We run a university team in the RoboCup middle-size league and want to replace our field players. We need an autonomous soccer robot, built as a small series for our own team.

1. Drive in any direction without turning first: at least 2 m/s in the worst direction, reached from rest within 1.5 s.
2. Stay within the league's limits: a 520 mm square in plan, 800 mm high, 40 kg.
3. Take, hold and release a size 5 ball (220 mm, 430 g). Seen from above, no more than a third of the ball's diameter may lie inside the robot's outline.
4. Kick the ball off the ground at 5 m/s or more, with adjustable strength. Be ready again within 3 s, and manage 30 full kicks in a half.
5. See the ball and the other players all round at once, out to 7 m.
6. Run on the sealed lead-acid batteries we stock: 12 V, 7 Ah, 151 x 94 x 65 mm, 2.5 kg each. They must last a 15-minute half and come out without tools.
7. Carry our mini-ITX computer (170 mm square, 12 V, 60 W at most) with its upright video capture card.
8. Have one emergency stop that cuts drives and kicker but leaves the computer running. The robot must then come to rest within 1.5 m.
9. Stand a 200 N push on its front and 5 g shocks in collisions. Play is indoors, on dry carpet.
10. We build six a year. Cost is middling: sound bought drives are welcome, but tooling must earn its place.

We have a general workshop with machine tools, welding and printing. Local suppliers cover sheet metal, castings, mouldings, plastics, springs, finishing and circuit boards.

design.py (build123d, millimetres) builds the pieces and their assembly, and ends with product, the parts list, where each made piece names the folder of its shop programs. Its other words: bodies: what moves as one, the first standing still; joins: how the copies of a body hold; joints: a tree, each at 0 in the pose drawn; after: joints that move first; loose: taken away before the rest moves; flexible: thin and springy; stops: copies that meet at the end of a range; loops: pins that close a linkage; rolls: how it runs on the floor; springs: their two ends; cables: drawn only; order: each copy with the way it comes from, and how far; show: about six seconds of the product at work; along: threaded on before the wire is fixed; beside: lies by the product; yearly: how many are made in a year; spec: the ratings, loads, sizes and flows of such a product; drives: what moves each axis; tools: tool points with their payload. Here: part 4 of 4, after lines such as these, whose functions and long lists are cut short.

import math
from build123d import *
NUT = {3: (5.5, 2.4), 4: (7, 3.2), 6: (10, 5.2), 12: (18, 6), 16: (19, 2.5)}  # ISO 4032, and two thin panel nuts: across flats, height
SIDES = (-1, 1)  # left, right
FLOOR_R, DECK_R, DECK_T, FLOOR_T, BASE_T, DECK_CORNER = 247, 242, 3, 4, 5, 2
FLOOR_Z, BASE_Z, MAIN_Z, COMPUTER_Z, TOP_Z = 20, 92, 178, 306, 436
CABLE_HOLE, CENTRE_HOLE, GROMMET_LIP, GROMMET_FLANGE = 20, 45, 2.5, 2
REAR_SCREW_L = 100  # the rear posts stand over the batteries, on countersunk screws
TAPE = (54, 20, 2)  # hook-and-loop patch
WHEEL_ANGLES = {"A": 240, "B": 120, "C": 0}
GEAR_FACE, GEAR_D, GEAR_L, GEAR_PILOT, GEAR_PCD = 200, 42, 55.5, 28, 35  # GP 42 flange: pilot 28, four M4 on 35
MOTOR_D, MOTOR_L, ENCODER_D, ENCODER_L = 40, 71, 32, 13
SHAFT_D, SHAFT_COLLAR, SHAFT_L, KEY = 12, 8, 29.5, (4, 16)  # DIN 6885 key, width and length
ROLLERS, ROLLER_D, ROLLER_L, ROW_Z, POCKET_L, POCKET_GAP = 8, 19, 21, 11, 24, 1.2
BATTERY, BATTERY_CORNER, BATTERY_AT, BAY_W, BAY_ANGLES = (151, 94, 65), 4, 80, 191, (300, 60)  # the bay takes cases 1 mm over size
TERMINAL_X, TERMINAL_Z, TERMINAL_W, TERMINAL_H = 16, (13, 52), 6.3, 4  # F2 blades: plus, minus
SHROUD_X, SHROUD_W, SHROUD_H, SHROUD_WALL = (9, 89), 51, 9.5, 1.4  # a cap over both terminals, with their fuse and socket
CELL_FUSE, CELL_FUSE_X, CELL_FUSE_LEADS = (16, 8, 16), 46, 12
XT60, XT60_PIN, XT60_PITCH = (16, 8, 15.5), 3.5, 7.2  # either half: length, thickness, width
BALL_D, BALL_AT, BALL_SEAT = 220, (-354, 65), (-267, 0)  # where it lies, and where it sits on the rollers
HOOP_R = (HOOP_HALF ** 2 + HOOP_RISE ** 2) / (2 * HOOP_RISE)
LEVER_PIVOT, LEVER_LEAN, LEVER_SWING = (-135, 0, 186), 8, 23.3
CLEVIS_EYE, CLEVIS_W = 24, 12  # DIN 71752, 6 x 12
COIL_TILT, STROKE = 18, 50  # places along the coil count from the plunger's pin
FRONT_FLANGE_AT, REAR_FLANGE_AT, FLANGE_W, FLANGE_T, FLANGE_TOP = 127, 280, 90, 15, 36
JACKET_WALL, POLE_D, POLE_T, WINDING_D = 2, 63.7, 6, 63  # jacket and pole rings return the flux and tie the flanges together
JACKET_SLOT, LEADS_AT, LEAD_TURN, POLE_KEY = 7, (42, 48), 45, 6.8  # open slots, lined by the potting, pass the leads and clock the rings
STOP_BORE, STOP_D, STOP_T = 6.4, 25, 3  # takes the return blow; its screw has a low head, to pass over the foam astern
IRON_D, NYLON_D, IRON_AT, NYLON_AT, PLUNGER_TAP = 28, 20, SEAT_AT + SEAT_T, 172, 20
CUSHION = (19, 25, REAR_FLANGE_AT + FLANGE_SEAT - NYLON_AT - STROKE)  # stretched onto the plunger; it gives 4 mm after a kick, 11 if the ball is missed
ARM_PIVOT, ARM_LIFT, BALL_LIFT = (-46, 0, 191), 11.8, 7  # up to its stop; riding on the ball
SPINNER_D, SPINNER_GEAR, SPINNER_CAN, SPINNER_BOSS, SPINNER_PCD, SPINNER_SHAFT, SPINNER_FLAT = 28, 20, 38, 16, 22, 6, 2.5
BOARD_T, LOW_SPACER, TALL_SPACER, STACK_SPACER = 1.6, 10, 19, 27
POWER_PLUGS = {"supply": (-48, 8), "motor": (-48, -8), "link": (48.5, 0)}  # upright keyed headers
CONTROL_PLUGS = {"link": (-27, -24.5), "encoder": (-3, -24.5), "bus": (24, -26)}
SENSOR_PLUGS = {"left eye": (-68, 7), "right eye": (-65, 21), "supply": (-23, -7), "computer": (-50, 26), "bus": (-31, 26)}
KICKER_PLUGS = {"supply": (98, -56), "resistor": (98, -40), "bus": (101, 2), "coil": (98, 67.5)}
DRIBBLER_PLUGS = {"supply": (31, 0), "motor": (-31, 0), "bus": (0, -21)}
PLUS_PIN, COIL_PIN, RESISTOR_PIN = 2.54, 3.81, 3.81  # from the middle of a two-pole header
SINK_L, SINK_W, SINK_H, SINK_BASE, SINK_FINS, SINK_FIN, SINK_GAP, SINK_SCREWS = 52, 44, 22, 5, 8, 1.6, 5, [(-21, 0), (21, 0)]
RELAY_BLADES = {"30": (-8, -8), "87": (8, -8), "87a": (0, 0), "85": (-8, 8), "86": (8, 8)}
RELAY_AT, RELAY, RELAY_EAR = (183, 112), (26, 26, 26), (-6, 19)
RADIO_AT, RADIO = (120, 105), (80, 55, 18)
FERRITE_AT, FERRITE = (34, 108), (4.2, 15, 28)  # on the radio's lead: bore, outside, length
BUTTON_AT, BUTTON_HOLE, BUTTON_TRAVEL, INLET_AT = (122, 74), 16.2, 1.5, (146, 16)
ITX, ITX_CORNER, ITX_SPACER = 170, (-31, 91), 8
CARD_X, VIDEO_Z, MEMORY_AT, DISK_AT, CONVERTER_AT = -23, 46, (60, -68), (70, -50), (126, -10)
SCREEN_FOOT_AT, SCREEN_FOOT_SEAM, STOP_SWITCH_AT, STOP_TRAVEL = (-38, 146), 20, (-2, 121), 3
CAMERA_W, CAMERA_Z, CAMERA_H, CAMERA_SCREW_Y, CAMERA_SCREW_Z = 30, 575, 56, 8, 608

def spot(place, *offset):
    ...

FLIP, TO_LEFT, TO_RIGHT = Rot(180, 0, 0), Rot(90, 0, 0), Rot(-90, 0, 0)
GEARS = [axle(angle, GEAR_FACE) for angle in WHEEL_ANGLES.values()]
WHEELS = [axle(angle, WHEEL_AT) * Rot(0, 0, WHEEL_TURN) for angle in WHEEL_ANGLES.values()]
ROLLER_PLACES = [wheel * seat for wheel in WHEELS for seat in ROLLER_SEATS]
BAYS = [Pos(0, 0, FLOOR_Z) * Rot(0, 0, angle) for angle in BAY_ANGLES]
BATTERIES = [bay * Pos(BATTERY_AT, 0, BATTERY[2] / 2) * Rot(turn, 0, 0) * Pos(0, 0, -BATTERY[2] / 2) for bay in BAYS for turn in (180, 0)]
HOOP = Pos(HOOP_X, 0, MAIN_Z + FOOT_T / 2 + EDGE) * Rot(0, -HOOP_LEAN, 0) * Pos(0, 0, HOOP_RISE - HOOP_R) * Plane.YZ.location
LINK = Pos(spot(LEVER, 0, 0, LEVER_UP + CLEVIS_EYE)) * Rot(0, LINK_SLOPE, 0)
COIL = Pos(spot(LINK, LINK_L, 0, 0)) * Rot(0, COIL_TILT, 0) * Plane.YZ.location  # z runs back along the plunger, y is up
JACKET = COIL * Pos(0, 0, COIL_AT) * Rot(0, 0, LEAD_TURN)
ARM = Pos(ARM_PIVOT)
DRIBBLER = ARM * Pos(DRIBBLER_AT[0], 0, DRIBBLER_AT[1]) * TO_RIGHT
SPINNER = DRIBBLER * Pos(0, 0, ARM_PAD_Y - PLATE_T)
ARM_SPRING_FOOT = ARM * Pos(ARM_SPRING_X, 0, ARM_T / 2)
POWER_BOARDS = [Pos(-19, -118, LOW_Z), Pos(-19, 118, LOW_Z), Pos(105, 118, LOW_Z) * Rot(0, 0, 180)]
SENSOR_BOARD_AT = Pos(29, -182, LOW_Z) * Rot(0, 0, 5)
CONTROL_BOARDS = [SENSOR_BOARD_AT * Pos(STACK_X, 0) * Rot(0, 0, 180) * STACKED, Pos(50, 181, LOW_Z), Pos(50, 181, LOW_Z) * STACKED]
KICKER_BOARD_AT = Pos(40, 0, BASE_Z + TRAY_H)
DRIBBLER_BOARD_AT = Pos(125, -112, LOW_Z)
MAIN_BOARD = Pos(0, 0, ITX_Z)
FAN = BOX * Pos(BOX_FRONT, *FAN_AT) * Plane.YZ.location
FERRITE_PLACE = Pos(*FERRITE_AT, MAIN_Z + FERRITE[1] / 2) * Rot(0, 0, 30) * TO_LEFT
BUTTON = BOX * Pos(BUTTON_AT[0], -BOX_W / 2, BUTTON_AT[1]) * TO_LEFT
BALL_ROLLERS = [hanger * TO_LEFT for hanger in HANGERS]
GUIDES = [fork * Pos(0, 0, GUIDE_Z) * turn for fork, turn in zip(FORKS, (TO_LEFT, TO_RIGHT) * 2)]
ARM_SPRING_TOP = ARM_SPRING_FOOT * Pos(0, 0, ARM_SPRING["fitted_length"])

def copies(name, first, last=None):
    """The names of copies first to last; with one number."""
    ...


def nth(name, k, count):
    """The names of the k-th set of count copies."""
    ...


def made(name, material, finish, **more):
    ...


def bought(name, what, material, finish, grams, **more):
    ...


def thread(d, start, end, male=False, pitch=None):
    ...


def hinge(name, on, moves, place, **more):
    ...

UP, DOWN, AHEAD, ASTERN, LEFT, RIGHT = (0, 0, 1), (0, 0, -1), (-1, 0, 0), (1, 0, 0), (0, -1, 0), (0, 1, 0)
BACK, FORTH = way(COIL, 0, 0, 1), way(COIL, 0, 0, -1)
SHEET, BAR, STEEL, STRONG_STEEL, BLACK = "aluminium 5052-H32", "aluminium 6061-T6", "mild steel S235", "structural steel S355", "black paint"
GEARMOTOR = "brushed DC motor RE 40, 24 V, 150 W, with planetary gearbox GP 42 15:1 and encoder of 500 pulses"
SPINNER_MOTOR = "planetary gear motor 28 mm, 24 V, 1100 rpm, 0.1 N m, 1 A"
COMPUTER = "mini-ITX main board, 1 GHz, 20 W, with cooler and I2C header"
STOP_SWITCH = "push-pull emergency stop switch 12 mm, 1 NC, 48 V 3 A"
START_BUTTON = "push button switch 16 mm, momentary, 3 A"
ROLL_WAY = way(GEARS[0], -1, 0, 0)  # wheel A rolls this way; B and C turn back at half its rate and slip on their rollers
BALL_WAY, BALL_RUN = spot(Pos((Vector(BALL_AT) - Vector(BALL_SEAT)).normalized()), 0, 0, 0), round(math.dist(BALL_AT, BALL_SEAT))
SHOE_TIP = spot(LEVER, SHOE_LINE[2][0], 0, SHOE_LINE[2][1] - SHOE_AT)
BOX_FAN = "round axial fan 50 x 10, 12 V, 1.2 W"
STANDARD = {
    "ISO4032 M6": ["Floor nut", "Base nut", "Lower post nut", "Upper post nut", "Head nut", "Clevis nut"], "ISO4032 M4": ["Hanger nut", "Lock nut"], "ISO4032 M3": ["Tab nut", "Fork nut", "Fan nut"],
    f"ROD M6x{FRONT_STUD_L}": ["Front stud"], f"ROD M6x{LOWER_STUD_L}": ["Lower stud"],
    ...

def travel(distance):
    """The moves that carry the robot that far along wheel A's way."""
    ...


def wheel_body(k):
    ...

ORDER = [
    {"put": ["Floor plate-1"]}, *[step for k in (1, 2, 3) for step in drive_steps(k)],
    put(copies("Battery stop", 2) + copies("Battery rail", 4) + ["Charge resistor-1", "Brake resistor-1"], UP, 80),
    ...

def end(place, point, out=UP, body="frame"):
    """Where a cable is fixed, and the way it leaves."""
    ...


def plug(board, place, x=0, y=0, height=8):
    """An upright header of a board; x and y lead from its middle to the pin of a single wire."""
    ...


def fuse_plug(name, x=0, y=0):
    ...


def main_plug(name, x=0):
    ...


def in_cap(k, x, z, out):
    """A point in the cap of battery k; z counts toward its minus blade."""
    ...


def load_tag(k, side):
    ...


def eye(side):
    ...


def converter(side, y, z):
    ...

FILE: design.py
def blade(number):
    return end(Pos(*RELAY_AT, BASE_Z), (*RELAY_BLADES[number], RELAY[2] + 8))


def motor_tag(k, side):
    return end(GEARS[k], (side * 7, 16.9, -GEAR_L - MOTOR_L - 6), DOWN)


def encoder_plug(k):
    return end(GEARS[k], (0, 5, -GEAR_L - MOTOR_L - ENCODER_L - 3), DOWN)


def coil_lead(k):
    return end(JACKET, (0, WINDING_D / 2, LEADS_AT[k]), RIGHT)


def dribbler_tag(side):
    return end(SPINNER, (0, side * 9.25, -SPINNER_GEAR - SPINNER_CAN - 4), DOWN, "dribbler arm")


def port(x, z):
    return end(MAIN_BOARD, (x, ITX_CORNER[1] - 2, BOARD_T + z), RIGHT)


def cable(d, colour, start, finish, between):
    """At each point between its ends a cable heads midway between the two stretches that meet there."""
    points = [Vector(point) for point in (start[1], *between, finish[1])]
    ways = [spot(Pos(((b - a).normalized() + (c - b).normalized()).normalized()), 0, 0, 0) for a, b, c in zip(points, points[1:], points[2:])]
    return {"d": d, "finish": f"{colour} plastic", "through": [list(start), *[["frame", *step] for step in zip(between, ways)], [*finish[:2], [-v for v in finish[2]]]]}


def cap_leads(k):
    """From the plus blade through the fuse to the socket, and from the minus blade straight to it."""
    plus, minus = (in_cap(k, TERMINAL_X + 1, z - BATTERY[2] / 2, ASTERN) for z in TERMINAL_Z)
    fuse_in, fuse_out = (in_cap(k, CELL_FUSE_X + side * CELL_FUSE[0] / 2, CELL_FUSE_LEADS - SHROUD_W / 2, (side, 0, 0)) for side in SIDES)
    plus_pin, minus_pin = (in_cap(k, SHROUD_X[1] - XT60[0] / 2 - 2, side * XT60_PITCH / 2, AHEAD) for side in SIDES)
    return [cable(HEAVY, "red", plus, fuse_in, []), cable(HEAVY, "red", fuse_out, plus_pin, []), cable(HEAVY, "black", minus, minus_pin, [])]


def battery_lead(k, pole, between):
    """From the plug of battery k, round its loop and up through the deck; pole: 1 for plus, -1 for minus."""
    side, pin = SIDES[k % 2], -pole * XT60_PITCH / 2
    loop = [spot(BAYS[k // 2], x, side * y, z) for x, y, z in (LOWER_LOOP if pole == side else UPPER_LOOP)]
    return cable(HEAVY, "red" if pole > 0 else "black", in_cap(k, SHROUD_X[1] + XT60[0] - 2, pin, ASTERN), fuse_plug(f"battery {k + 1}", y=pin), loop + between)


# Rails
#   36 V, 25 A: batteries 1 to 3, each with a 25 A fuse in its cap and a keyed plug. The fuse board puts them in series and leads them through
#     the main relay (87 to 30) to a surge clamp and five fuses: 15 A for each power board, 10 A for the kicker board, 2 A for the dribbler board.
#     The peak of 38 A, with three bridges at their trip and the bank charging, lasts about a second, which fuses, blades and leads bear.
#     Each battery's leads have a loop behind the rail's wall, so that it draws out 80 mm and is unplugged in the open.
#   36 V, 3 A, ahead of the relay: the charging socket and, through the master switch, the voltage sense and the stop switch with the relay's coil (86, 85).
#   12 V, 5 A: battery 4, through the master switch to the computer's ATX converter (60 W) and the acquisition board; the charging socket reaches it too.
#     The converter feeds main board and camera, the main board feeds fan and radio.
#   12 V, 0.5 A: a converter on each power board, for its gate drivers and, by the link, its control board. 5 V: a regulator on each logic board.
#   420 V, 33 A at the peak of a 20 ms pulse: the kicker board's bank, to the coil only. It charges with 7.7 A at most through the charge resistor,
#     in 2 s; it floats while it is stacked, and falls back to 36 V after 0.33 s at the latest.
# Drivers and inputs
#   Wheel motors: the bridges of power boards 1 to 3 (24 V mean, with a trip at 15 A), red and black leads. Encoders: control boards 1 to 3, grey leads.
#   Kicker coil: the kicker board's MOSFET, green leads. Dribbler motor: the dribbler board's MOSFET, red and black leads.
#   Stop switch: drops the main relay, which cuts all drives and lays the brake resistor across their rail (30 to 87a). The wheel motors feed it
#     through the bridges' diodes, and the robot runs out in about 1.2 m from 2.6 m/s. No motor has a brake of its own.
#   Ball sensors: the acquisition board, black leads. Camera: the capture card, white lead. Fan and start button: the main board's headers.
#   I2C: the white cable from the main board's header to the acquisition board, then from board to board.
IVORY, GREEN, HEAVY = "#e9e4d2", "#2fae6a", 3.5  # heavy leads are thin-walled, 4 mm2
LOWER_LOOP = [(194, 102, 24), (194, 109, 14), (181, 114, 9), (148, 106, 14), (129, 110, 26), (131, 111, 43), (152, 111, 58), (158, 108, 71)]  # in a bay
UPPER_LOOP = [(195, 102, 32), (197, 109, 23), (189, 113, 15), (149, 111, 17), (137, 111, 26), (136, 112, 38), (154, 113, 55), (162, 112, 71)]
THROUGH_FERRITE = [spot(FERRITE_PLACE, 0, 0, side * (FERRITE[2] / 2 + beyond)) for side in SIDES for beyond in (0, 8)[::side]]
CABLES = [
    # Batteries, relay and stop circuit
    *[lead for k in range(len(BATTERIES)) for lead in cap_leads(k)],
    battery_lead(0, -1, [(-6, -191, 97), (61, -173, 95), (131, -151, 98), (166, -132, 115), (177, -102, 141), (172, -76, 142)]),
    battery_lead(0, 1, [(-7, -196, 97), (58, -178, 95), (132, -156, 99), (170, -134, 117), (181, -103, 142), (179, -77, 143)]),
    battery_lead(1, -1, [(175, -94, 113), (172, -92, 145), (182, -75, 149)]),
    battery_lead(1, 1, [(173, -91, 115), (181, -87, 140), (191, -73, 141)]),
    battery_lead(2, -1, [(167, 78, 104), (156, 56, 105), (161, -20, 97), (160, -63, 100), (168, -96, 118), (189, -99, 144), (203, -79, 147)]),
    battery_lead(2, 1, [(173, 79, 104), (160, 55, 108), (157, -20, 101), (156, -63, 104), (166, -100, 121), (193, -102, 145), (209, -80, 147)]),
    battery_lead(3, -1, [(-4, 196, 98), (58, 180, 95), (129, 161, 105), (157, 146, 127), (177, 109, 156), (185, 80, 151)]),
    battery_lead(3, 1, [(-6, 191, 97), (57, 176, 95), (128, 156, 104), (161, 140, 128), (183, 109, 156), (192, 80, 151)]),
    cable(HEAVY, "red", fuse_plug("relay", y=-XT60_PITCH / 2), blade("87"), [(208, 75, 145), (197, 94, 146)]),
    cable(HEAVY, "red", fuse_plug("relay", y=XT60_PITCH / 2), blade("30"), [(200, 74, 144), (183, 95, 146)]),
    cable(2, "red", fuse_plug("stop", PLUS_PIN), end(Pos(*STOP_SWITCH_AT, TOP_Z), (4.3, 0, -29), DOWN), [(168, 82, 150), (149, 124, 163), (100, 146, 165), (43, 150, 165), (31, 149, 180), (29, 131, 303), (14, 128, 360)]),
    cable(2, "black", end(Pos(*STOP_SWITCH_AT, TOP_Z), (-4.3, 0, -29), DOWN), blade("86"), [(10, 133, 362), (23, 135, 308), (28, 150, 182), (43, 154, 165), (120, 150, 166), (180, 129, 150)]),
    cable(2, "black", blade("85"), fuse_plug("stop", -PLUS_PIN), [(171, 110, 144), (167, 77, 145)]),
    cable(3, "red", blade("87a"), load_tag(1, -1), [(175, 108, 140), (161, 100, 138), (141, 83, 103), (120, 57, 95), (78, 25, 100), (27, 4, 100), (10, -1, 87), (16, 10, 63), (46, 23, 44)]),
    cable(3, "black", load_tag(1, 1), fuse_plug("brake"), [(-4, 53, 45), (-3, 32, 69), (5, 12, 89), (21, -3, 100), (70, -14, 100), (141, -8, 96), (153, -5, 103), (166, 0, 134), (185, -5, 148), (205, -14, 143)]),
    # Supplies
    cable(5, "black", fuse_plug("wheel 1"), plug(POWER_BOARDS[0], POWER_PLUGS["supply"]), [(166, -37, 149), (151, -64, 160), (120, -91, 157), (0, -92, 152), (-50, -103, 142)]),

    cable(5, "black", fuse_plug("wheel 2"), plug(POWER_BOARDS[1], POWER_PLUGS["supply"]), [(166, 26, 150), (152, 63, 156), (122, 90, 149), (-8, 95, 151), (-52, 115, 142)]),
    cable(5, "black", fuse_plug("wheel 3"), plug(POWER_BOARDS[2], POWER_PLUGS["supply"]), [(166, 42, 152), (158, 79, 156), (154, 101, 140)]),
    cable(5, "black", fuse_plug("kicker"), plug(KICKER_BOARD_AT, KICKER_PLUGS["supply"]), [(163, -22, 148), (146, -45, 147)]),
    cable(4, "black", fuse_plug("dribbler"), plug(DRIBBLER_BOARD_AT, DRIBBLER_PLUGS["supply"]), [(167, -54, 148), (158, -98, 141)]),
    cable(5, "black", fuse_plug("acquisition"), plug(SENSOR_BOARD_AT, SENSOR_PLUGS["supply"], height=12), [(216, -49, 148), (218, -86, 142), (175, -166, 120), (110, -208, 114), (60, -225, 123), (19, -210, 143)]),
    cable(5, "black", fuse_plug("computer"), converter(1, 0, 30), [(175, 26, 157), (171, -30, 169), (168, -105, 161), (151, -139, 163), (135, -146, 180), (99, -126, 224), (87, -105, 259), (101, -102, 277), (137, -114, 290), (146, -111, 311), (146, -91, 325), (147, -61, 331), (149, -19, 345)]),
    cable(3, "red", plug(KICKER_BOARD_AT, KICKER_PLUGS["resistor"], y=-RESISTOR_PIN, height=16), load_tag(0, 1), [(145, -42, 143), (164, -41, 138), (158, -40, 113), (147, -37, 98), (86, -27, 99), (30, -11, 101), (10, -9, 89), (17, -17, 64), (46, -24, 44)]),
    cable(3, "red", plug(KICKER_BOARD_AT, KICKER_PLUGS["resistor"], y=RESISTOR_PIN, height=16), load_tag(0, -1), [(147, -31, 137), (159, -19, 130), (153, -22, 104), (131, -32, 98), (86, -33, 100), (23, -13, 100), (8, -14, 91), (-2, -28, 70), (-4, -52, 46)]),
    # Wheels
    cable(3, "red", motor_tag(0, 1), plug(POWER_BOARDS[0], POWER_PLUGS["motor"], y=-PLUS_PIN), [(-4, -17, 83), (-17, -17, 101), (-46, -42, 97), (-82, -66, 95), (-111, -97, 96), (-107, -123, 108), (-81, -129, 127)]),
    cable(3, "black", motor_tag(0, -1), plug(POWER_BOARDS[0], POWER_PLUGS["motor"], y=PLUS_PIN), [(-9, -14, 85), (-24, -11, 102), (-47, -26, 98), (-90, -60, 96), (-106, -96, 100), (-103, -116, 111), (-80, -122, 126)]),
    cable(3, "red", motor_tag(1, 1), plug(POWER_BOARDS[1], POWER_PLUGS["motor"], y=-PLUS_PIN), [(-10, 13, 84), (-22, 9, 100), (-54, 32, 100), (-74, 53, 104), (-86, 78, 121), (-76, 99, 127)]),
    cable(3, "black", motor_tag(1, -1), plug(POWER_BOARDS[1], POWER_PLUGS["motor"], y=PLUS_PIN), [(-4, 17, 84), (-19, 14, 100), (-48, 35, 102), (-75, 60, 104), (-88, 85, 121), (-77, 105, 127)]),
    cable(3, "red", motor_tag(2, 1), plug(POWER_BOARDS[2], POWER_PLUGS["motor"], y=-PLUS_PIN), [(15, 2, 86), (18, 19, 100), (88, 52, 95), (126, 81, 101), (142, 101, 126), (149, 118, 128)]),
    cable(3, "black", motor_tag(2, -1), plug(POWER_BOARDS[2], POWER_PLUGS["motor"], y=PLUS_PIN), [(17, -5, 84), (22, 14, 100), (94, 47, 95), (132, 81, 102), (145, 101, 124), (150, 115, 125)]),
    cable(3, "grey", encoder_plug(0), plug(CONTROL_BOARDS[0], CONTROL_PLUGS["encoder"]), [(-5, -13, 81), (11, -19, 98), (48, -77, 100), (57, -99, 117), (61, -138, 157)]),
    cable(3, "grey", encoder_plug(1), plug(CONTROL_BOARDS[1], CONTROL_PLUGS["encoder"]), [(-7, 13, 80), (6, 19, 97), (28, 73, 100), (38, 102, 112), (45, 143, 128)]),
    cable(3, "grey", encoder_plug(2), plug(CONTROL_BOARDS[2], CONTROL_PLUGS["encoder"]), [(5, -1, 83), (11, 19, 101), (36, 72, 98), (44, 98, 115), (47, 138, 158)]),
    cable(4, "grey", plug(POWER_BOARDS[0], POWER_PLUGS["link"]), plug(CONTROL_BOARDS[0], CONTROL_PLUGS["link"]), [(40, -122, 146), (70, -141, 163)]),
    cable(4, "grey", plug(POWER_BOARDS[1], POWER_PLUGS["link"]), plug(CONTROL_BOARDS[1], CONTROL_PLUGS["link"]), [(26, 137, 131)]),
    cable(4, "grey", plug(POWER_BOARDS[2], POWER_PLUGS["link"]), plug(CONTROL_BOARDS[2], CONTROL_PLUGS["link"]), [(49, 125, 145), (32, 145, 158)]),
    # Bus
    cable(4, IVORY, main_plug("bus"), plug(SENSOR_BOARD_AT, SENSOR_PLUGS["computer"]), [(23, 65, 352), (23, 93, 348), (28, 115, 328), (26, 126, 305), (-7, 99, 237), (-10, 79, 193), (30, 55, 182), (75, 20, 181), (100, -49, 181), (70, -112, 181), (27, -116, 182), (-20, -102, 181), (-86, -102, 190), (-112, -117, 180), (-102, -134, 149), (-45, -158, 136)]),
    cable(3, "white", plug(SENSOR_BOARD_AT, SENSOR_PLUGS["bus"]), plug(CONTROL_BOARDS[0], CONTROL_PLUGS["bus"]), [(1, -158, 145), (22, -156, 156)]),
    cable(3, "white", plug(CONTROL_BOARDS[0], CONTROL_PLUGS["bus"]), plug(DRIBBLER_BOARD_AT, DRIBBLER_PLUGS["bus"]), [(51, -157, 163), (106, -146, 153)]),
    cable(3, "white", plug(DRIBBLER_BOARD_AT, DRIBBLER_PLUGS["bus"]), plug(KICKER_BOARD_AT, KICKER_PLUGS["bus"]), [(128, -117, 147), (134, -74, 166), (139, -13, 149)]),
    cable(3, "white", plug(KICKER_BOARD_AT, KICKER_PLUGS["bus"]), plug(CONTROL_BOARDS[2], CONTROL_PLUGS["bus"]), [(142, 16, 143), (140, 68, 155), (124, 103, 160), (84, 145, 161)]),
    cable(3, "white", plug(CONTROL_BOARDS[2], CONTROL_PLUGS["bus"]), plug(CONTROL_BOARDS[1], CONTROL_PLUGS["bus"]), [(84, 152, 160), (100, 145, 159), (104, 143, 144), (95, 147, 132), (77, 154, 120)]),
    # Kicker, dribbler and ball sensors
    cable(3, GREEN, coil_lead(0), plug(KICKER_BOARD_AT, KICKER_PLUGS["coil"], y=COIL_PIN, height=22), [(56, -53, 266), (39, -50, 229), (25, -30, 206), (23, 1, 179), (43, 15, 159), (113, 32, 159), (137, 57, 154)]),
    cable(3, GREEN, coil_lead(1), plug(KICKER_BOARD_AT, KICKER_PLUGS["coil"], y=-COIL_PIN, height=22), [(61, -54, 263), (45, -50, 227), (30, -26, 205), (27, 1, 178), (45, 10, 155), (112, 31, 154), (135, 53, 151)]),
    cable(3, "red", dribbler_tag(1), plug(DRIBBLER_BOARD_AT, DRIBBLER_PLUGS["motor"], y=PLUS_PIN), [(-180, -102, 202), (-152, -90, 193), (-129, -95, 192), (-120, -112, 186), (-113, -120, 167), (-85, -113, 152), (0, -104, 142), (78, -108, 133)]),
    cable(3, "black", dribbler_tag(-1), plug(DRIBBLER_BOARD_AT, DRIBBLER_PLUGS["motor"], y=-PLUS_PIN), [(-179, -104, 214), (-155, -91, 197), (-132, -98, 194), (-122, -115, 187), (-117, -123, 166), (-85, -116, 149), (0, -108, 142), (78, -113, 133)]),
    cable(3, "black", eye(-1), plug(SENSOR_BOARD_AT, SENSOR_PLUGS["left eye"]), [(-145, -133, 96), (-114, -138, 102), (-80, -153, 118), (-49, -174, 128)]),
    cable(3, "black", eye(1), plug(SENSOR_BOARD_AT, SENSOR_PLUGS["right eye"]), [(-148, 132, 96), (-137, 126, 96), (-122, 108, 96), (-107, 61, 95), (-98, 19, 95), (-96, -50, 101), (-86, -127, 115), (-50, -159, 129)]),
    # Computer and camera
    cable(4, IVORY, end(Pos(0, -7, CAMERA_Z), (0, 0, -33), DOWN), end(MAIN_BOARD, (CARD_X, ITX_CORNER[1] + 28, VIDEO_Z), RIGHT), [(5, -16, 495), (12, -15, 440), (2, 15, 421), (-18, 90, 421), (-24, 140, 408), (-23, 144, 376)]),
    cable(3, "black", end(Pos(0, 8, CAMERA_Z), (0, 0, -10), DOWN), converter(-1, 12, 41), [(-3, 12, 500), (-2, 9, 445), (-8, 30, 416), (-22, 101, 416), (-20, 120, 400), (-19, 104, 381), (-6, 68, 382), (80, 12, 371)]),
    cable(4, "black", port(36, 20), end(Pos(*RADIO_AT, MAIN_Z + TAPE[2]), (-RADIO[0] / 2, -22, 7), AHEAD), [(31, 116, 334), (22, 130, 305), (4, 146, 240), (9, 148, 194), *THROUGH_FERRITE, (52, 83, 186), (63, 81, 187)]),
    cable(1.2, "red", end(FAN, (14, -20, 8), LEFT), main_plug("fan", 1.3), [(-33, -30, 328), (-33, -5, 319), (-33, 16, 326), (-33, 8, 340), (-32, -16, 336), (-33, -45, 328), (-33, -73, 324), (-22, -86, 317), (1, -87, 314), (3, -86, 323), (-12, -84, 334), (-9, -79, 344), (2, -76, 343)]),
    cable(1.2, "black", end(FAN, (12, -21, 8), LEFT), main_plug("fan", -1.3), [(-31, -32, 330), (-31, -8, 322), (-31, 8, 329), (-31, 2, 339), (-30, -19, 333), (-31, -46, 326), (-31, -73, 325), (-21, -83, 318), (-1, -85, 316), (1, -85, 323), (-10, -82, 334), (-8, -78, 341), (-1, -76, 341)]),
    cable(1.2, "red", end(BUTTON, (4.3, 0, -22), DOWN), end(MAIN_BOARD, (-18, -73, BOARD_T)), [(130, -63, 375), (129, -82, 351), (110, -84, 322), (73, -86, 317), (37, -86, 326), (6, -82, 338), (-12, -76, 334)]),
    cable(1.2, "blue", end(BUTTON, (-4.3, 0, -22), DOWN), end(MAIN_BOARD, (-18, -70, BOARD_T)), [(123, -63, 375), (126, -82, 351), (109, -86, 324), (73, -86, 314), (37, -84, 328), (6, -84, 339), (-13, -73, 335)]),
    cable(2, "red", main_plug("power"), converter(1, -13, 20), [(126, -75, 344), (138, -69, 343), (145, -45, 337)]),
]
product = {
    "name": "RoboCup middle-size soccer robot",
    "yearly": 6,
    "pieces": {
        **made("Floor plate", SHEET, BLACK), **made("Base deck", SHEET, BLACK), **made("Main deck", SHEET, BLACK),
        **made("Computer deck", SHEET, BLACK), **made("Top deck", SHEET, BLACK),
        **made("Floor sleeve", BAR, "aluminium"), **made("Base sleeve", BAR, "aluminium"), **made("Lower sleeve", BAR, "aluminium"), **made("Upper sleeve", BAR, "aluminium"),
        **made("Hook tape", "fabric", "black fabric"), **made("Box strap", "fabric", "black fabric"), **made("Strap pad", "fabric", "black fabric"),
        **made("Hoop", STRONG_STEEL, BLACK), **made("Hoop foot", STRONG_STEEL, BLACK),
        **made("Motor bracket", BAR, BLACK), **made("Motor steady", BAR, BLACK),
        **made("Hub", "free-cutting steel 11SMnPb30", "zinc steel"), **made("Wheel cap", BAR, "aluminium"),
        **made("Inner disc", "PA12", "white plastic"), **made("Middle disc", "PA12", "white plastic"), **made("Outer disc", "PA12", "white plastic"),
        **made("Roller", "TPU", "#cfc6a4 plastic"), **made("Roller bush", "brass C360", "brass"),
        **made("Battery stop", BAR, BLACK), **made("Battery guard", STRONG_STEEL, BLACK), **made("Opposite guard", STRONG_STEEL, BLACK),
        **made("Battery rail", "PA12", "black plastic"), **made("Terminal cap", "PA12", "black plastic"), **made("Battery pad", "foam", "grey foam"),
        **made("Roller hanger", "steel DC01", "zinc steel"), **made("Roller core", "acetal (POM)", "black plastic"),
        **made("Guide fork", "steel DC01", "zinc steel"), **made("Guide wheel", "brass C360", "nickel"),
        **made("Left hood", "PA12", "black plastic"), **made("Right hood", "PA12", "black plastic"),
        **made("Lever frame", STRONG_STEEL, BLACK), **made("Heel", STRONG_STEEL, BLACK), **made("Shoe", STRONG_STEEL, BLACK), **made("Link", STEEL, BLACK),
        **made("Lever block", BAR, BLACK), **made("Spring seat", STEEL, BLACK), **made("Pole ring", STEEL, "zinc steel"), **made("Coil jacket", STEEL, BLACK),
        **made("Iron plunger", STEEL, "zinc steel"), **made("Nylon plunger", "PA6", "white plastic"),
        **made("Return spring", "spring steel", "steel"), **made("Buffer", "rubber NR", "black rubber"),
        **made("Front flange", "acetal (POM)", "white plastic"), **made("Rear flange", "acetal (POM)", "white plastic"), **made("Bobbin", "acetal (POM)", "white plastic"),
        **made("Flange strap", "steel DC01", "#5a4a38 paint"),
        **made("Shim", "phenolic laminate", "#7a5230 plastic"), **made("Arm block", BAR, BLACK), **made("Dribbler arm", BAR, "aluminium"),
        **made("Arm spring", "spring steel", "steel"), **made("Motor plate", SHEET, BLACK), **made("Dribbler rim", "PA12", "white plastic", inside="black plastic"),
        **made("Power board", "FR4", "green"), **made("Control board", "FR4", "#c9c79a plastic"), **made("Acquisition board", "FR4", "#c9c79a plastic"),
        **made("Kicker board", "FR4", "#c9c79a plastic"), **made("Dribbler board", "FR4", "#c9c79a plastic"), **made("Fuse board", "FR4", "#c9c79a plastic"),
        **made("Kicker tray", "PA12", "black plastic"), **made("Kicker cover", "PA12", "black plastic"), **made("Plug cover", "PA12", "black plastic"),
        **made("Heat sink", "aluminium 6063-T6", BLACK),
        **made("Box floor", "acrylic", "clear"), **made("Box left wall", "acrylic", "clear"), **made("Box right wall", "acrylic", "clear"),
        **made("Box front wall", "acrylic", "clear"), **made("Box lid", "acrylic", "clear"),
        **made("Cradle bar", BAR, "aluminium"), **made("Cross bar", BAR, "aluminium"), **made("Camera cheek", SHEET, "aluminium"),
        **made("Tube ring", BAR, BLACK), **made("Clear tube", "acrylic", "clear"), **made("Head cap", BAR, "aluminium"),
        **made("Mirror", BAR, "polished aluminium"), **made("Needle", "free-cutting steel 11SMnPb30", "blackened steel"),

        **{name: {"bought": size, "finish": "zinc steel"} for size, names in STANDARD.items() for name in names},
        "Battery stop screw": {"bought": "ISO7380 M4x12", "finish": "blackened steel"}, "Hub screw": {"bought": "ISO7380 M4x10", "finish": "blackened steel"},
        "Flange insert": {"bought": "INSERT M5x10"}, "Plunger insert": {"bought": "INSERT M6x12"},
        "Wheel screw": {"bought": "ISO4762 M4x20", "finish": "blackened steel"}, "Lever washer": {"bought": "NYLON M6"}, "Rim insert": {"bought": "INSERT M3x4"},
        **bought("Main bumper", "slit foam cord 18 x 1220", "foam", "#8f8c86 foam", 12), **bought("Front bumper", "slit foam cord 18 x 90", "foam", "#8f8c86 foam", 1),
        **bought("Side bumper", "slit foam cord 18 x 400, pared with a knife", "foam", "#8f8c86 foam", 4), **bought("Hoop foam", "slit pipe foam 8 x 27 x 300", "foam", "#8f8c86 foam", 5),
        **bought("Gearhead", GEARMOTOR, "steel", "steel", 330, threads=[thread(4, spot(place, 0, 0, 0), spot(place, 0, 0, -8)) for place in PolarLocations(GEAR_PCD / 2, 4, 45)]),
        **bought("Drive motor", GEARMOTOR, "steel", BLACK, 480), **bought("Encoder", GEARMOTOR, "PBT-GF30", "black plastic", 20),
        **bought("Gearhead shaft", GEARMOTOR, "steel C45", "steel", 40, threads=[thread(4, (0, 0, SHAFT_L), (0, 0, SHAFT_L - 11))]),
        **bought("Key", "parallel key DIN6885 A 4 x 4 x 16", "steel C45", "steel", 2), **bought("Hub washer", "penny washer M4, 16 x 1.5", "steel", "zinc steel", 2),
        **bought("Rear post screw", f"countersunk socket screw DIN 7991 M6 x {REAR_SCREW_L}, fully threaded", "steel", "zinc steel", 18,
                 threads=[thread(6, (0, 0, -3.3), (0, 0, -REAR_SCREW_L), male=True)]),
        **bought("Hub lock washer", "spring lock washer M4, DIN 127 B", "spring steel", "zinc steel", 0.2),
        **bought("Flange lock washer", "spring lock washer M5, DIN 127 B", "spring steel", "zinc steel", 0.4),
        **bought("Clevis lock washer", "spring lock washer M6, DIN 127 B", "spring steel", "zinc steel", 0.9),
        **bought("Stop ring lock washer", "spring lock washer M6, DIN 127 B", "spring steel", "zinc steel", 0.9),
        **bought("Roller pin", "hardened dowel pin 3 m6 x 30, steel, ISO 8734", "hardened steel, 60 HRC", "ground steel", 1.65),
        **{name: {"bought": f"rubber grommet for a {d} mm hole, {d} x {d - 2 * GROMMET_LIP:g}, {deck} mm panel", "material": "rubber", "finish": "black rubber", "grams": grams, "flexible": True}
           for name, d, deck, grams in (("Centre grommet", CENTRE_HOLE, BASE_T, 5.5), ("Base grommet", CABLE_HOLE, BASE_T, 2.5), ("Deck grommet", CABLE_HOLE, DECK_T, 2.2))},
        **bought("Battery", "sealed lead-acid battery 12 V 7 Ah, 151 x 65 x 94, F2 blades", "ABS", "black plastic", 2500),
        **bought("Battery fuse", "in-line holder with mini blade fuse 25 A, 58 V", "PA6", "black plastic", 4),
        **bought("Battery socket", "XT60 connector, female, 30 A", "PA6", "yellow plastic", 4), **bought("Battery plug", "XT60 connector, male, 30 A", "PA6", "yellow plastic", 4),
        **bought("Pull tab", "self-adhesive webbing pull tab 25 x 90", "fabric", "black fabric", 2),
        **bought("Battery strap", "back-to-back hook-and-loop strap 25 x 500", "fabric", "black fabric", 9),
        **bought("Roller sleeve", "rubber hose 13 x 20, 42 long", "rubber NR", "black rubber", 8),
        **bought("Roller axle", "grooved clevis pin 6 x 52", "steel", "zinc steel", 12),
        **bought("Guide pin", "grooved clevis pin 6 x 15", "steel", "zinc steel", 4), **bought("Clevis pin", "grooved clevis pin 6 x 15", "steel", "zinc steel", 4),
        **bought("Ball sensor", "reflective infrared sensor 12 V, range set to 70 mm, 12 x 22 x 40", "PBT-GF30", "black plastic", 18),
        **bought("Clevis", "fork head DIN 71752 G 6 x 12", "steel", "zinc steel", 15, threads=[thread(6, (0, 0, -CLEVIS_EYE), (0, 0, -12))]),
        **bought("Stop ring", f"thick penny washer M6, {STOP_D} x {STOP_T}", "steel", "zinc steel", 11),
        **bought("Cushion", "polyurethane tube {} x {}, {} long, 95 Shore A".format(*CUSHION), "rubber", "black rubber", 15),
        **bought("Kicker coil", "solenoid winding: 1630 turns of 0.95 mm enamelled copper wire, insulated for 420 V, 6 ohm, 55 mH", "copper", "copper", 1550),
        **bought("Dribbler motor", SPINNER_MOTOR, "steel", "zinc steel", 140, threads=[thread(3, spot(place, 0, 0, 0), spot(place, 0, 0, -5)) for place in PolarLocations(SPINNER_PCD / 2, 4, 45)]),
        **bought("Dribbler shaft", SPINNER_MOTOR, "steel C45", "steel", 6), **bought("Dribbler tyre", "model car tyre 66 x 26", "rubber NR", "black rubber", 25),
        **bought("Bridge transistor", "MOSFET IRFS4310Z, D2PAK, 100 V, 6 milliohm", "epoxy", "black plastic", 1.5),
        **bought("Thermal pad", "thermal pad 34 x 32 x 0.6", "silicone", "grey rubber", 2),
        **{name: {"bought": f"round spacer M3 x {length}, bore 3.2, outside 6, nylon", "material": "PA6", "finish": "white plastic", "grams": round(length / 40, 1)}
           for name, length in (("Low spacer", LOW_SPACER), ("Tall spacer", TALL_SPACER), ("Stack spacer", STACK_SPACER), ("Sink spacer", SINK_GAP))},
        **bought("Charge resistor", "aluminium-clad resistor 4.7 ohm, 50 W", "aluminium", "gold", 30),
        **bought("Brake resistor", "aluminium-clad resistor 0.68 ohm, 50 W", "aluminium", "gold", 30),
        **bought("Main relay", "changeover power relay, 36 V coil with diode, contacts 60 V 70 A", "PA6", "black plastic", 45),
        **bought("Radio", "USB wireless adapter 802.11a, 5 V", "ABS", "white plastic", 80), **bought("Ferrite", "clip-on ferrite sleeve for a 4 mm cable", "PA6", "black plastic", 16),
        **bought("Stop switch", STOP_SWITCH, "PA6", "#2fae8a plastic", 15, threads=[thread(12, (0, 0, 0), (0, 0, -14), male=True, pitch=1)]),
        **bought("Stop knob", STOP_SWITCH, "PA6", "#2fae8a plastic", 4),
        **bought("Lid tape", "cloth adhesive tape 50 mm", "fabric", "white fabric", 1),
        **bought("Main board standoff", "brass pillar 8 long, tapped M3 through", "brass", "brass", 1.3, threads=[thread(3, (0, 0, 0), (0, 0, ITX_SPACER))]),
        **bought("Main board", COMPUTER, "FR4", "#1f6b4a plastic", 190), **bought("Board sockets", COMPUTER, "PBT-GF30", "#efe9d6 plastic", 35),
        **bought("Processor cooler", COMPUTER, "aluminium", BLACK, 110), **bought("Ports", COMPUTER, "steel", "zinc steel", 70), **bought("Board plug", COMPUTER, "PA6", "white plastic", 1),
        **bought("Capture card", "PCI video capture card", "FR4", "#b8332c plastic", 90), **bought("Video plug", "RCA plug, gold plated", "brass", "gold", 8),
        **bought("Memory module", "DDR memory module 256 MB", "FR4", "#1f6b4a plastic", 18), **bought("Flash disk", "IDE flash disk module 512 MB", "FR4", "#1f6b4a plastic", 12),
        **bought("ATX converter", "plug-in ATX converter 12 V, 60 W, with a 12 V outlet", "FR4", "#2f8f4a plastic", 45),
        **bought("Fan frame", BOX_FAN, "PBT-GF30", "black plastic", 10), **bought("Fan rotor", BOX_FAN, "PBT-GF30", "dark grey plastic", 9),
        **bought("Button bezel", START_BUTTON, "brass", "chrome", 12, threads=[thread(16, (0, 0, 0), (0, 0, -18), male=True, pitch=1)]), **bought("Start button", START_BUTTON, "ABS", "black plastic", 2),
        **bought("Button nut", "thin panel nut M16x1, hexagon 19, 2.5 thick, brass", "brass", "nickel", 2.4, threads=[thread(16, (0, 0, 0), (0, 0, NUT[16][1]), pitch=1)]),
        **bought("Screen foot", "swivel foot of a 7 inch touch screen", "ABS", "black plastic", 90, threads=[thread(6, (0, 0, 0), (0, 0, 12))]),
        **bought("Camera", "colour CCD camera, PAL, 12 V 2 W, CS mount", "aluminium", "#e9e4d2 paint", 110,
                 threads=[thread(25.4, (0, 0, CAMERA_H + 3), (0, 0, CAMERA_H - 3), pitch=0.794)]
                 + [thread(3, *[(a * (CAMERA_W / 2 - depth), b * CAMERA_SCREW_Y, CAMERA_SCREW_Z - CAMERA_Z) for depth in (0, 6)]) for a in SIDES for b in SIDES]),
        **bought("Camera plug", "BNC plug with boot", "PVC", "#e9e4d2 plastic", 12),
        **bought("Lens", "CS mount lens 2.8 mm, f/1.2", "aluminium", BLACK, 45, threads=[thread(25.4, (0, 0, 0), (0, 0, -4), male=True, pitch=0.794)]),
        **bought("Ball", "football, size 5", "PVC", "#ff8a14 plastic", 430, prop=True),
    },
    "bodies": {
        "frame": [],
        **{f"wheel {name}": wheel_body(k) for k, name in enumerate(WHEEL_ANGLES, 1)},
        **{f"roller {n}": [f"Roller-{n}", f"Roller bush-{n}"] for n in range(1, len(ROLLER_PLACES) + 1)},
        **{f"ball roller {k}": [f"Roller core-{k}", f"Roller sleeve-{k}"] for k in (1, 2)},
        **{f"guide {k}": [f"Guide wheel-{k}"] for k in (1, 2, 3, 4)},
        "plunger": ["Iron plunger-1", "Nylon plunger-1", "Plunger stud-1", "Clevis stud-1", "Clevis nut-1", "Spring seat-1", "Clevis-2", "Clevis pin-2", "Clip-8", "Stop ring-1", "Stop ring screw-1",
                    "Plunger insert-1", "Stop ring lock washer-1", "Buffer-1", "Cushion-1"],
        "link": ["Link-1"],
        "lever": ["Lever frame-1", "Heel-1", "Shoe-1", "Clevis-1", "Clevis lock washer-1", "Clevis bolt-1", "Clevis pin-1", "Clip-7"],
        "dribbler arm": ["Dribbler arm-1", "Motor plate-1", "Dribbler motor-1", "Stop screw-1", "Lock nut-2", *copies("Plate screw", 2), *copies("Motor screw", 4)],
        "dribbler wheel": ["Dribbler shaft-1", "Dribbler rim-1", "Dribbler tyre-1", "Rim insert-1", "Rim screw-1"],
        "fan": ["Fan rotor-1"],
        "start button": ["Start button-1"],
        "stop knob": ["Stop knob-1"],
        "ball": ["Ball-1"],
    },
    # Metal threads of the wheels, ball pocket, kicker and dribbler that have no lock nut or lock washer take medium threadlocker, which is not listed
    "joins": [
        ["Heel-1", "Lever frame-1", "weld"], ["Shoe-1", "Heel-1", "weld"], ["Hoop foot-1", "Hoop-1", "weld"], ["Hoop foot-2", "Hoop-1", "weld"],  # TIG
        *[[name, deck, "snap"] for deck, names in (("Base deck-1", ["Centre grommet-1", *copies("Base grommet", 4)]), ("Main deck-1", copies("Deck grommet", 4)),
                                                   ("Computer deck-1", copies("Deck grommet", 5, 6))) for name in names],
        ["Hoop foam-1", "Hoop-1", "glue"], ["Main bumper-1", "Main deck-1", "glue"],
        *[[name, "Base deck-1", "glue"] for name in copies("Front bumper", 2) + copies("Side bumper", 2) + copies("Battery pad", 2) + ["Hook tape-6"]],
        *[[name, "Main deck-1", "glue"] for name in copies("Hook tape", 5)], ["Radio-1", "Hook tape-5", "glue"],  # the radio peels off its hook-and-loop patch
        *[[name, other, "glue"] for name in copies("Hook tape", 7, 10) for other in ("Computer deck-1", "Box floor-1")],  # two halves that part by hand
        ["Box strap-1", "Box left wall-1", "glue"], ["Strap pad-1", "Box strap-1", "glue"],  # the pad clings by its hooks
        *[[f"Roller sleeve-{k}", f"Roller core-{k}", "press"] for k in (1, 2)],
        *[[f"Lever pin-{k}", f"Lever block-{k}", "press"] for k in (1, 2)],
        *[[f"Roller-{n}", f"Roller bush-{n}", "overmould"] for n in range(1, len(ROLLER_PLACES) + 1)],
        *[[f"{name}-{k}", f"{seat}-{k}", "glue"] for k in (1, 2, 3, 4)
          for name, seat in (("Terminal cap", "Battery"), ("Pull tab", "Battery"), ("Battery fuse", "Terminal cap"), ("Battery socket", "Terminal cap"))],
        *[[f"Battery plug-{k}", f"Battery socket-{k}", "press"] for k in (1, 2, 3, 4)],
        *[[f"Battery strap-{k}", f"{guard}-{k}", "tie"] for k in (1, 2) for guard in ("Battery guard", "Opposite guard")],
        *[[name, "Rear flange-1", "press"] for name in copies("Flange dowel", 2)],
        ["Buffer-1", "Nylon plunger-1", "press"], ["Cushion-1", "Nylon plunger-1", "press"], ["Kicker coil-1", "Bobbin-1", "tie"],
        *[[ring, "Coil jacket-1", "glue"] for ring in copies("Pole ring", 2)],  # potted in epoxy
        ["Dribbler tyre-1", "Dribbler rim-1", "glue"], ["Rim insert-1", "Dribbler rim-1", "press"], ["Plunger insert-1", "Nylon plunger-1", "press"],  # knurled inserts are melted in
        *[[name, flange, "press"] for k, flange in enumerate(("Front flange-1", "Rear flange-1"), 1) for name in nth("Flange insert", k, 2)],
        *[[name, f"Power board-{k}", "solder"] for k in (1, 2, 3) for name in nth("Bridge transistor", k, 4)],
        *[[f"Thermal pad-{k}", f"Heat sink-{k}", "glue"] for k in (1, 2, 3)],
        ["Plug cover-1", "Kicker board-1", "press"],
        *[[wall, other, "glue"] for wall in ("Box left wall-1", "Box right wall-1") for other in ("Box floor-1", "Box front wall-1")], ["Box front wall-1", "Box floor-1", "glue"],
        ["Lid tape-1", "Box lid-1", "glue"], ["Lid tape-1", "Box front wall-1", "glue"], *[[name, "Main board-1", "solder"] for name in copies("Board plug", 3)],
        *[[name, "Board sockets-1", "press"] for name in ("Capture card-1", "Memory module-1", "Flash disk-1", "ATX converter-1")],
        ["Board sockets-1", "Main board-1", "solder"], ["Ports-1", "Main board-1", "solder"], ["Processor cooler-1", "Main board-1", "glue"],
        ["Video plug-1", "Capture card-1", "press"], ["Camera plug-1", "Camera-1", "press"],  # a BNC plug locks by its bayonet
        ["Clear tube-1", "Tube ring-1", "glue"], ["Head cap-1", "Clear tube-1", "glue"], ["Needle-1", "Mirror-1", "glue"],
    ],
    "joints": [
        *[hinge(f"wheel {name}", "frame", f"wheel {name}", place) for name, place in zip(WHEEL_ANGLES, WHEELS)],
        {"name": "kick", "type": "slide", "on": "frame", "moves": "plunger", "at": spot(COIL, 0, 0, (FRONT_FLANGE_AT + REAR_FLANGE_AT) / 2), "axis": BACK, "range": [0, STROKE]},
        hinge("link", "plunger", "link", Pos(COIL.position) * TO_RIGHT),
        hinge("lever", "frame", "lever", Pos(LEVER_PIVOT) * TO_RIGHT, range=[0, LEVER_SWING]),
        hinge("dribbler arm", "frame", "dribbler arm", ARM * TO_RIGHT, range=[0, ARM_LIFT]),
        hinge("dribbler", "dribbler arm", "dribbler wheel", DRIBBLER),
        *[hinge(f"ball roller {k}", "frame", f"ball roller {k}", place) for k, place in enumerate(BALL_ROLLERS, 1)],
        *[hinge(f"guide {k}", "frame", f"guide {k}", place) for k, place in enumerate(GUIDES, 1)],
        *[hinge(f"roller {n + 1}", f"wheel {'ABC'[n // (2 * ROLLERS)]}", f"roller {n + 1}", place) for n, place in enumerate(ROLLER_PLACES)],
        hinge("fan", "frame", "fan", FAN),
        {"name": "start", "type": "slide", "on": "frame", "moves": "start button", "at": spot(BUTTON, 0, 0, 0), "axis": RIGHT, "range": [0, BUTTON_TRAVEL]},
        {"name": "stop", "type": "slide", "on": "frame", "moves": "stop knob", "at": (*STOP_SWITCH_AT, TOP_Z), "axis": DOWN, "range": [0, STOP_TRAVEL]},
        {"name": "ball", "type": "slide", "on": "frame", "moves": "ball", "at": (*BALL_AT, BALL_D / 2), "axis": BALL_WAY, "loose": True,
         "range": [-BALL_RUN, 500], "after": {"dribbler arm": BALL_LIFT}},
    ],
    "loops": [{"between": ["link", "lever"], "at": spot(LINK, 0, 0, 0), "axis": RIGHT}],
    "stops": [
        {"joint": "kick", "at": 0, "between": ["Buffer-1", "Rear flange-1"]}, {"joint": "kick", "at": STROKE, "between": ["Cushion-1", "Rear flange-1"]},
        {"joint": "dribbler arm", "at": 0, "between": ["Stop screw-1", "Shim-1"]}, {"joint": "dribbler arm", "at": ARM_LIFT, "between": ["Dribbler arm-1", "Shim-1"]},
    ],
    "springs": [
        {"copy": "Return spring-1", "from": ["plunger", spot(COIL, 0, 0, IRON_AT)], "to": ["frame", spot(COIL, 0, 0, FRONT_FLANGE_AT)]},
        {"copy": "Arm spring-1", "from": ["dribbler arm", spot(ARM_SPRING_FOOT, 0, 0, 0)], "to": ["frame", spot(ARM_SPRING_TOP, 0, 0, 0)]},
    ],
    # Wheels: 0.177 N m at 6 A, and 15 A at most, through 15:1 at 81 %.
    # Kicker: 33 A at the peak give 490 N, and 11.5 J over the stroke of 26 ms; the ball leaves at 5.5 m/s. It is fired only while both sensors see the ball.
    "drives": [
        *[{"joint": f"wheel {name}", "by": [f"Gearhead-{k}", f"Gearhead shaft-{k}"], "rated": 2.1, "peak": 5.5, "speed": 3030, "brake": False} for k, name in enumerate(WHEEL_ANGLES, 1)],
        {"joint": "kick", "by": ["Kicker coil-1", "Iron plunger-1"], "rated": 230, "peak": 490, "speed": 4100, "brake": False},
        {"joint": "dribbler", "by": ["Dribbler motor-1", "Dribbler shaft-1"], "rated": 0.1, "peak": 0.3, "speed": 6600, "brake": False},
    ],
    "tools": [{"on": "Shoe-1", "at": SHOE_TIP, "payload_kg": 0.43}],
    "rolls": {"along": ROLL_WAY, "wheels": [["wheel A", *nth("Roller", 1, 2 * ROLLERS)]]},
    "beside": ["Ball-1"],
    "cables": CABLES,
    "order": ORDER,
    "show": [  # the dribbler's underside runs astern, and draws the ball in
        {"move": {**travel(70), "ball": -70, "dribbler": -540}, "seconds": 1, "steady": True},
        {"move": {**travel(110), "ball": -BALL_RUN, "dribbler": -900, "dribbler arm": BALL_LIFT}, "seconds": 0.6, "steady": True},
        {"move": {**travel(400), "dribbler": -2160}, "seconds": 2.2, "steady": True},
        {"move": {"kick": STROKE, "ball": 60, "dribbler arm": 0}, "seconds": 0.4, "steady": True},
        {"move": {"kick": 0, "ball": 500}, "seconds": 1.2, "steady": True},
        {"move": travel(460), "seconds": 0.6},
    ],
    "spec": {"grams": 31000, "volts": 36, "watts": 550,
             "loads": [{"on": "Shoe-1", "newtons": 450, "way": [0.77, 0, -0.64], "at": SHOE_TIP}, {"on": "Hoop-1", "newtons": 200, "way": ASTERN, "at": spot(HOOP, 0, HOOP_R, 0)}]},
}
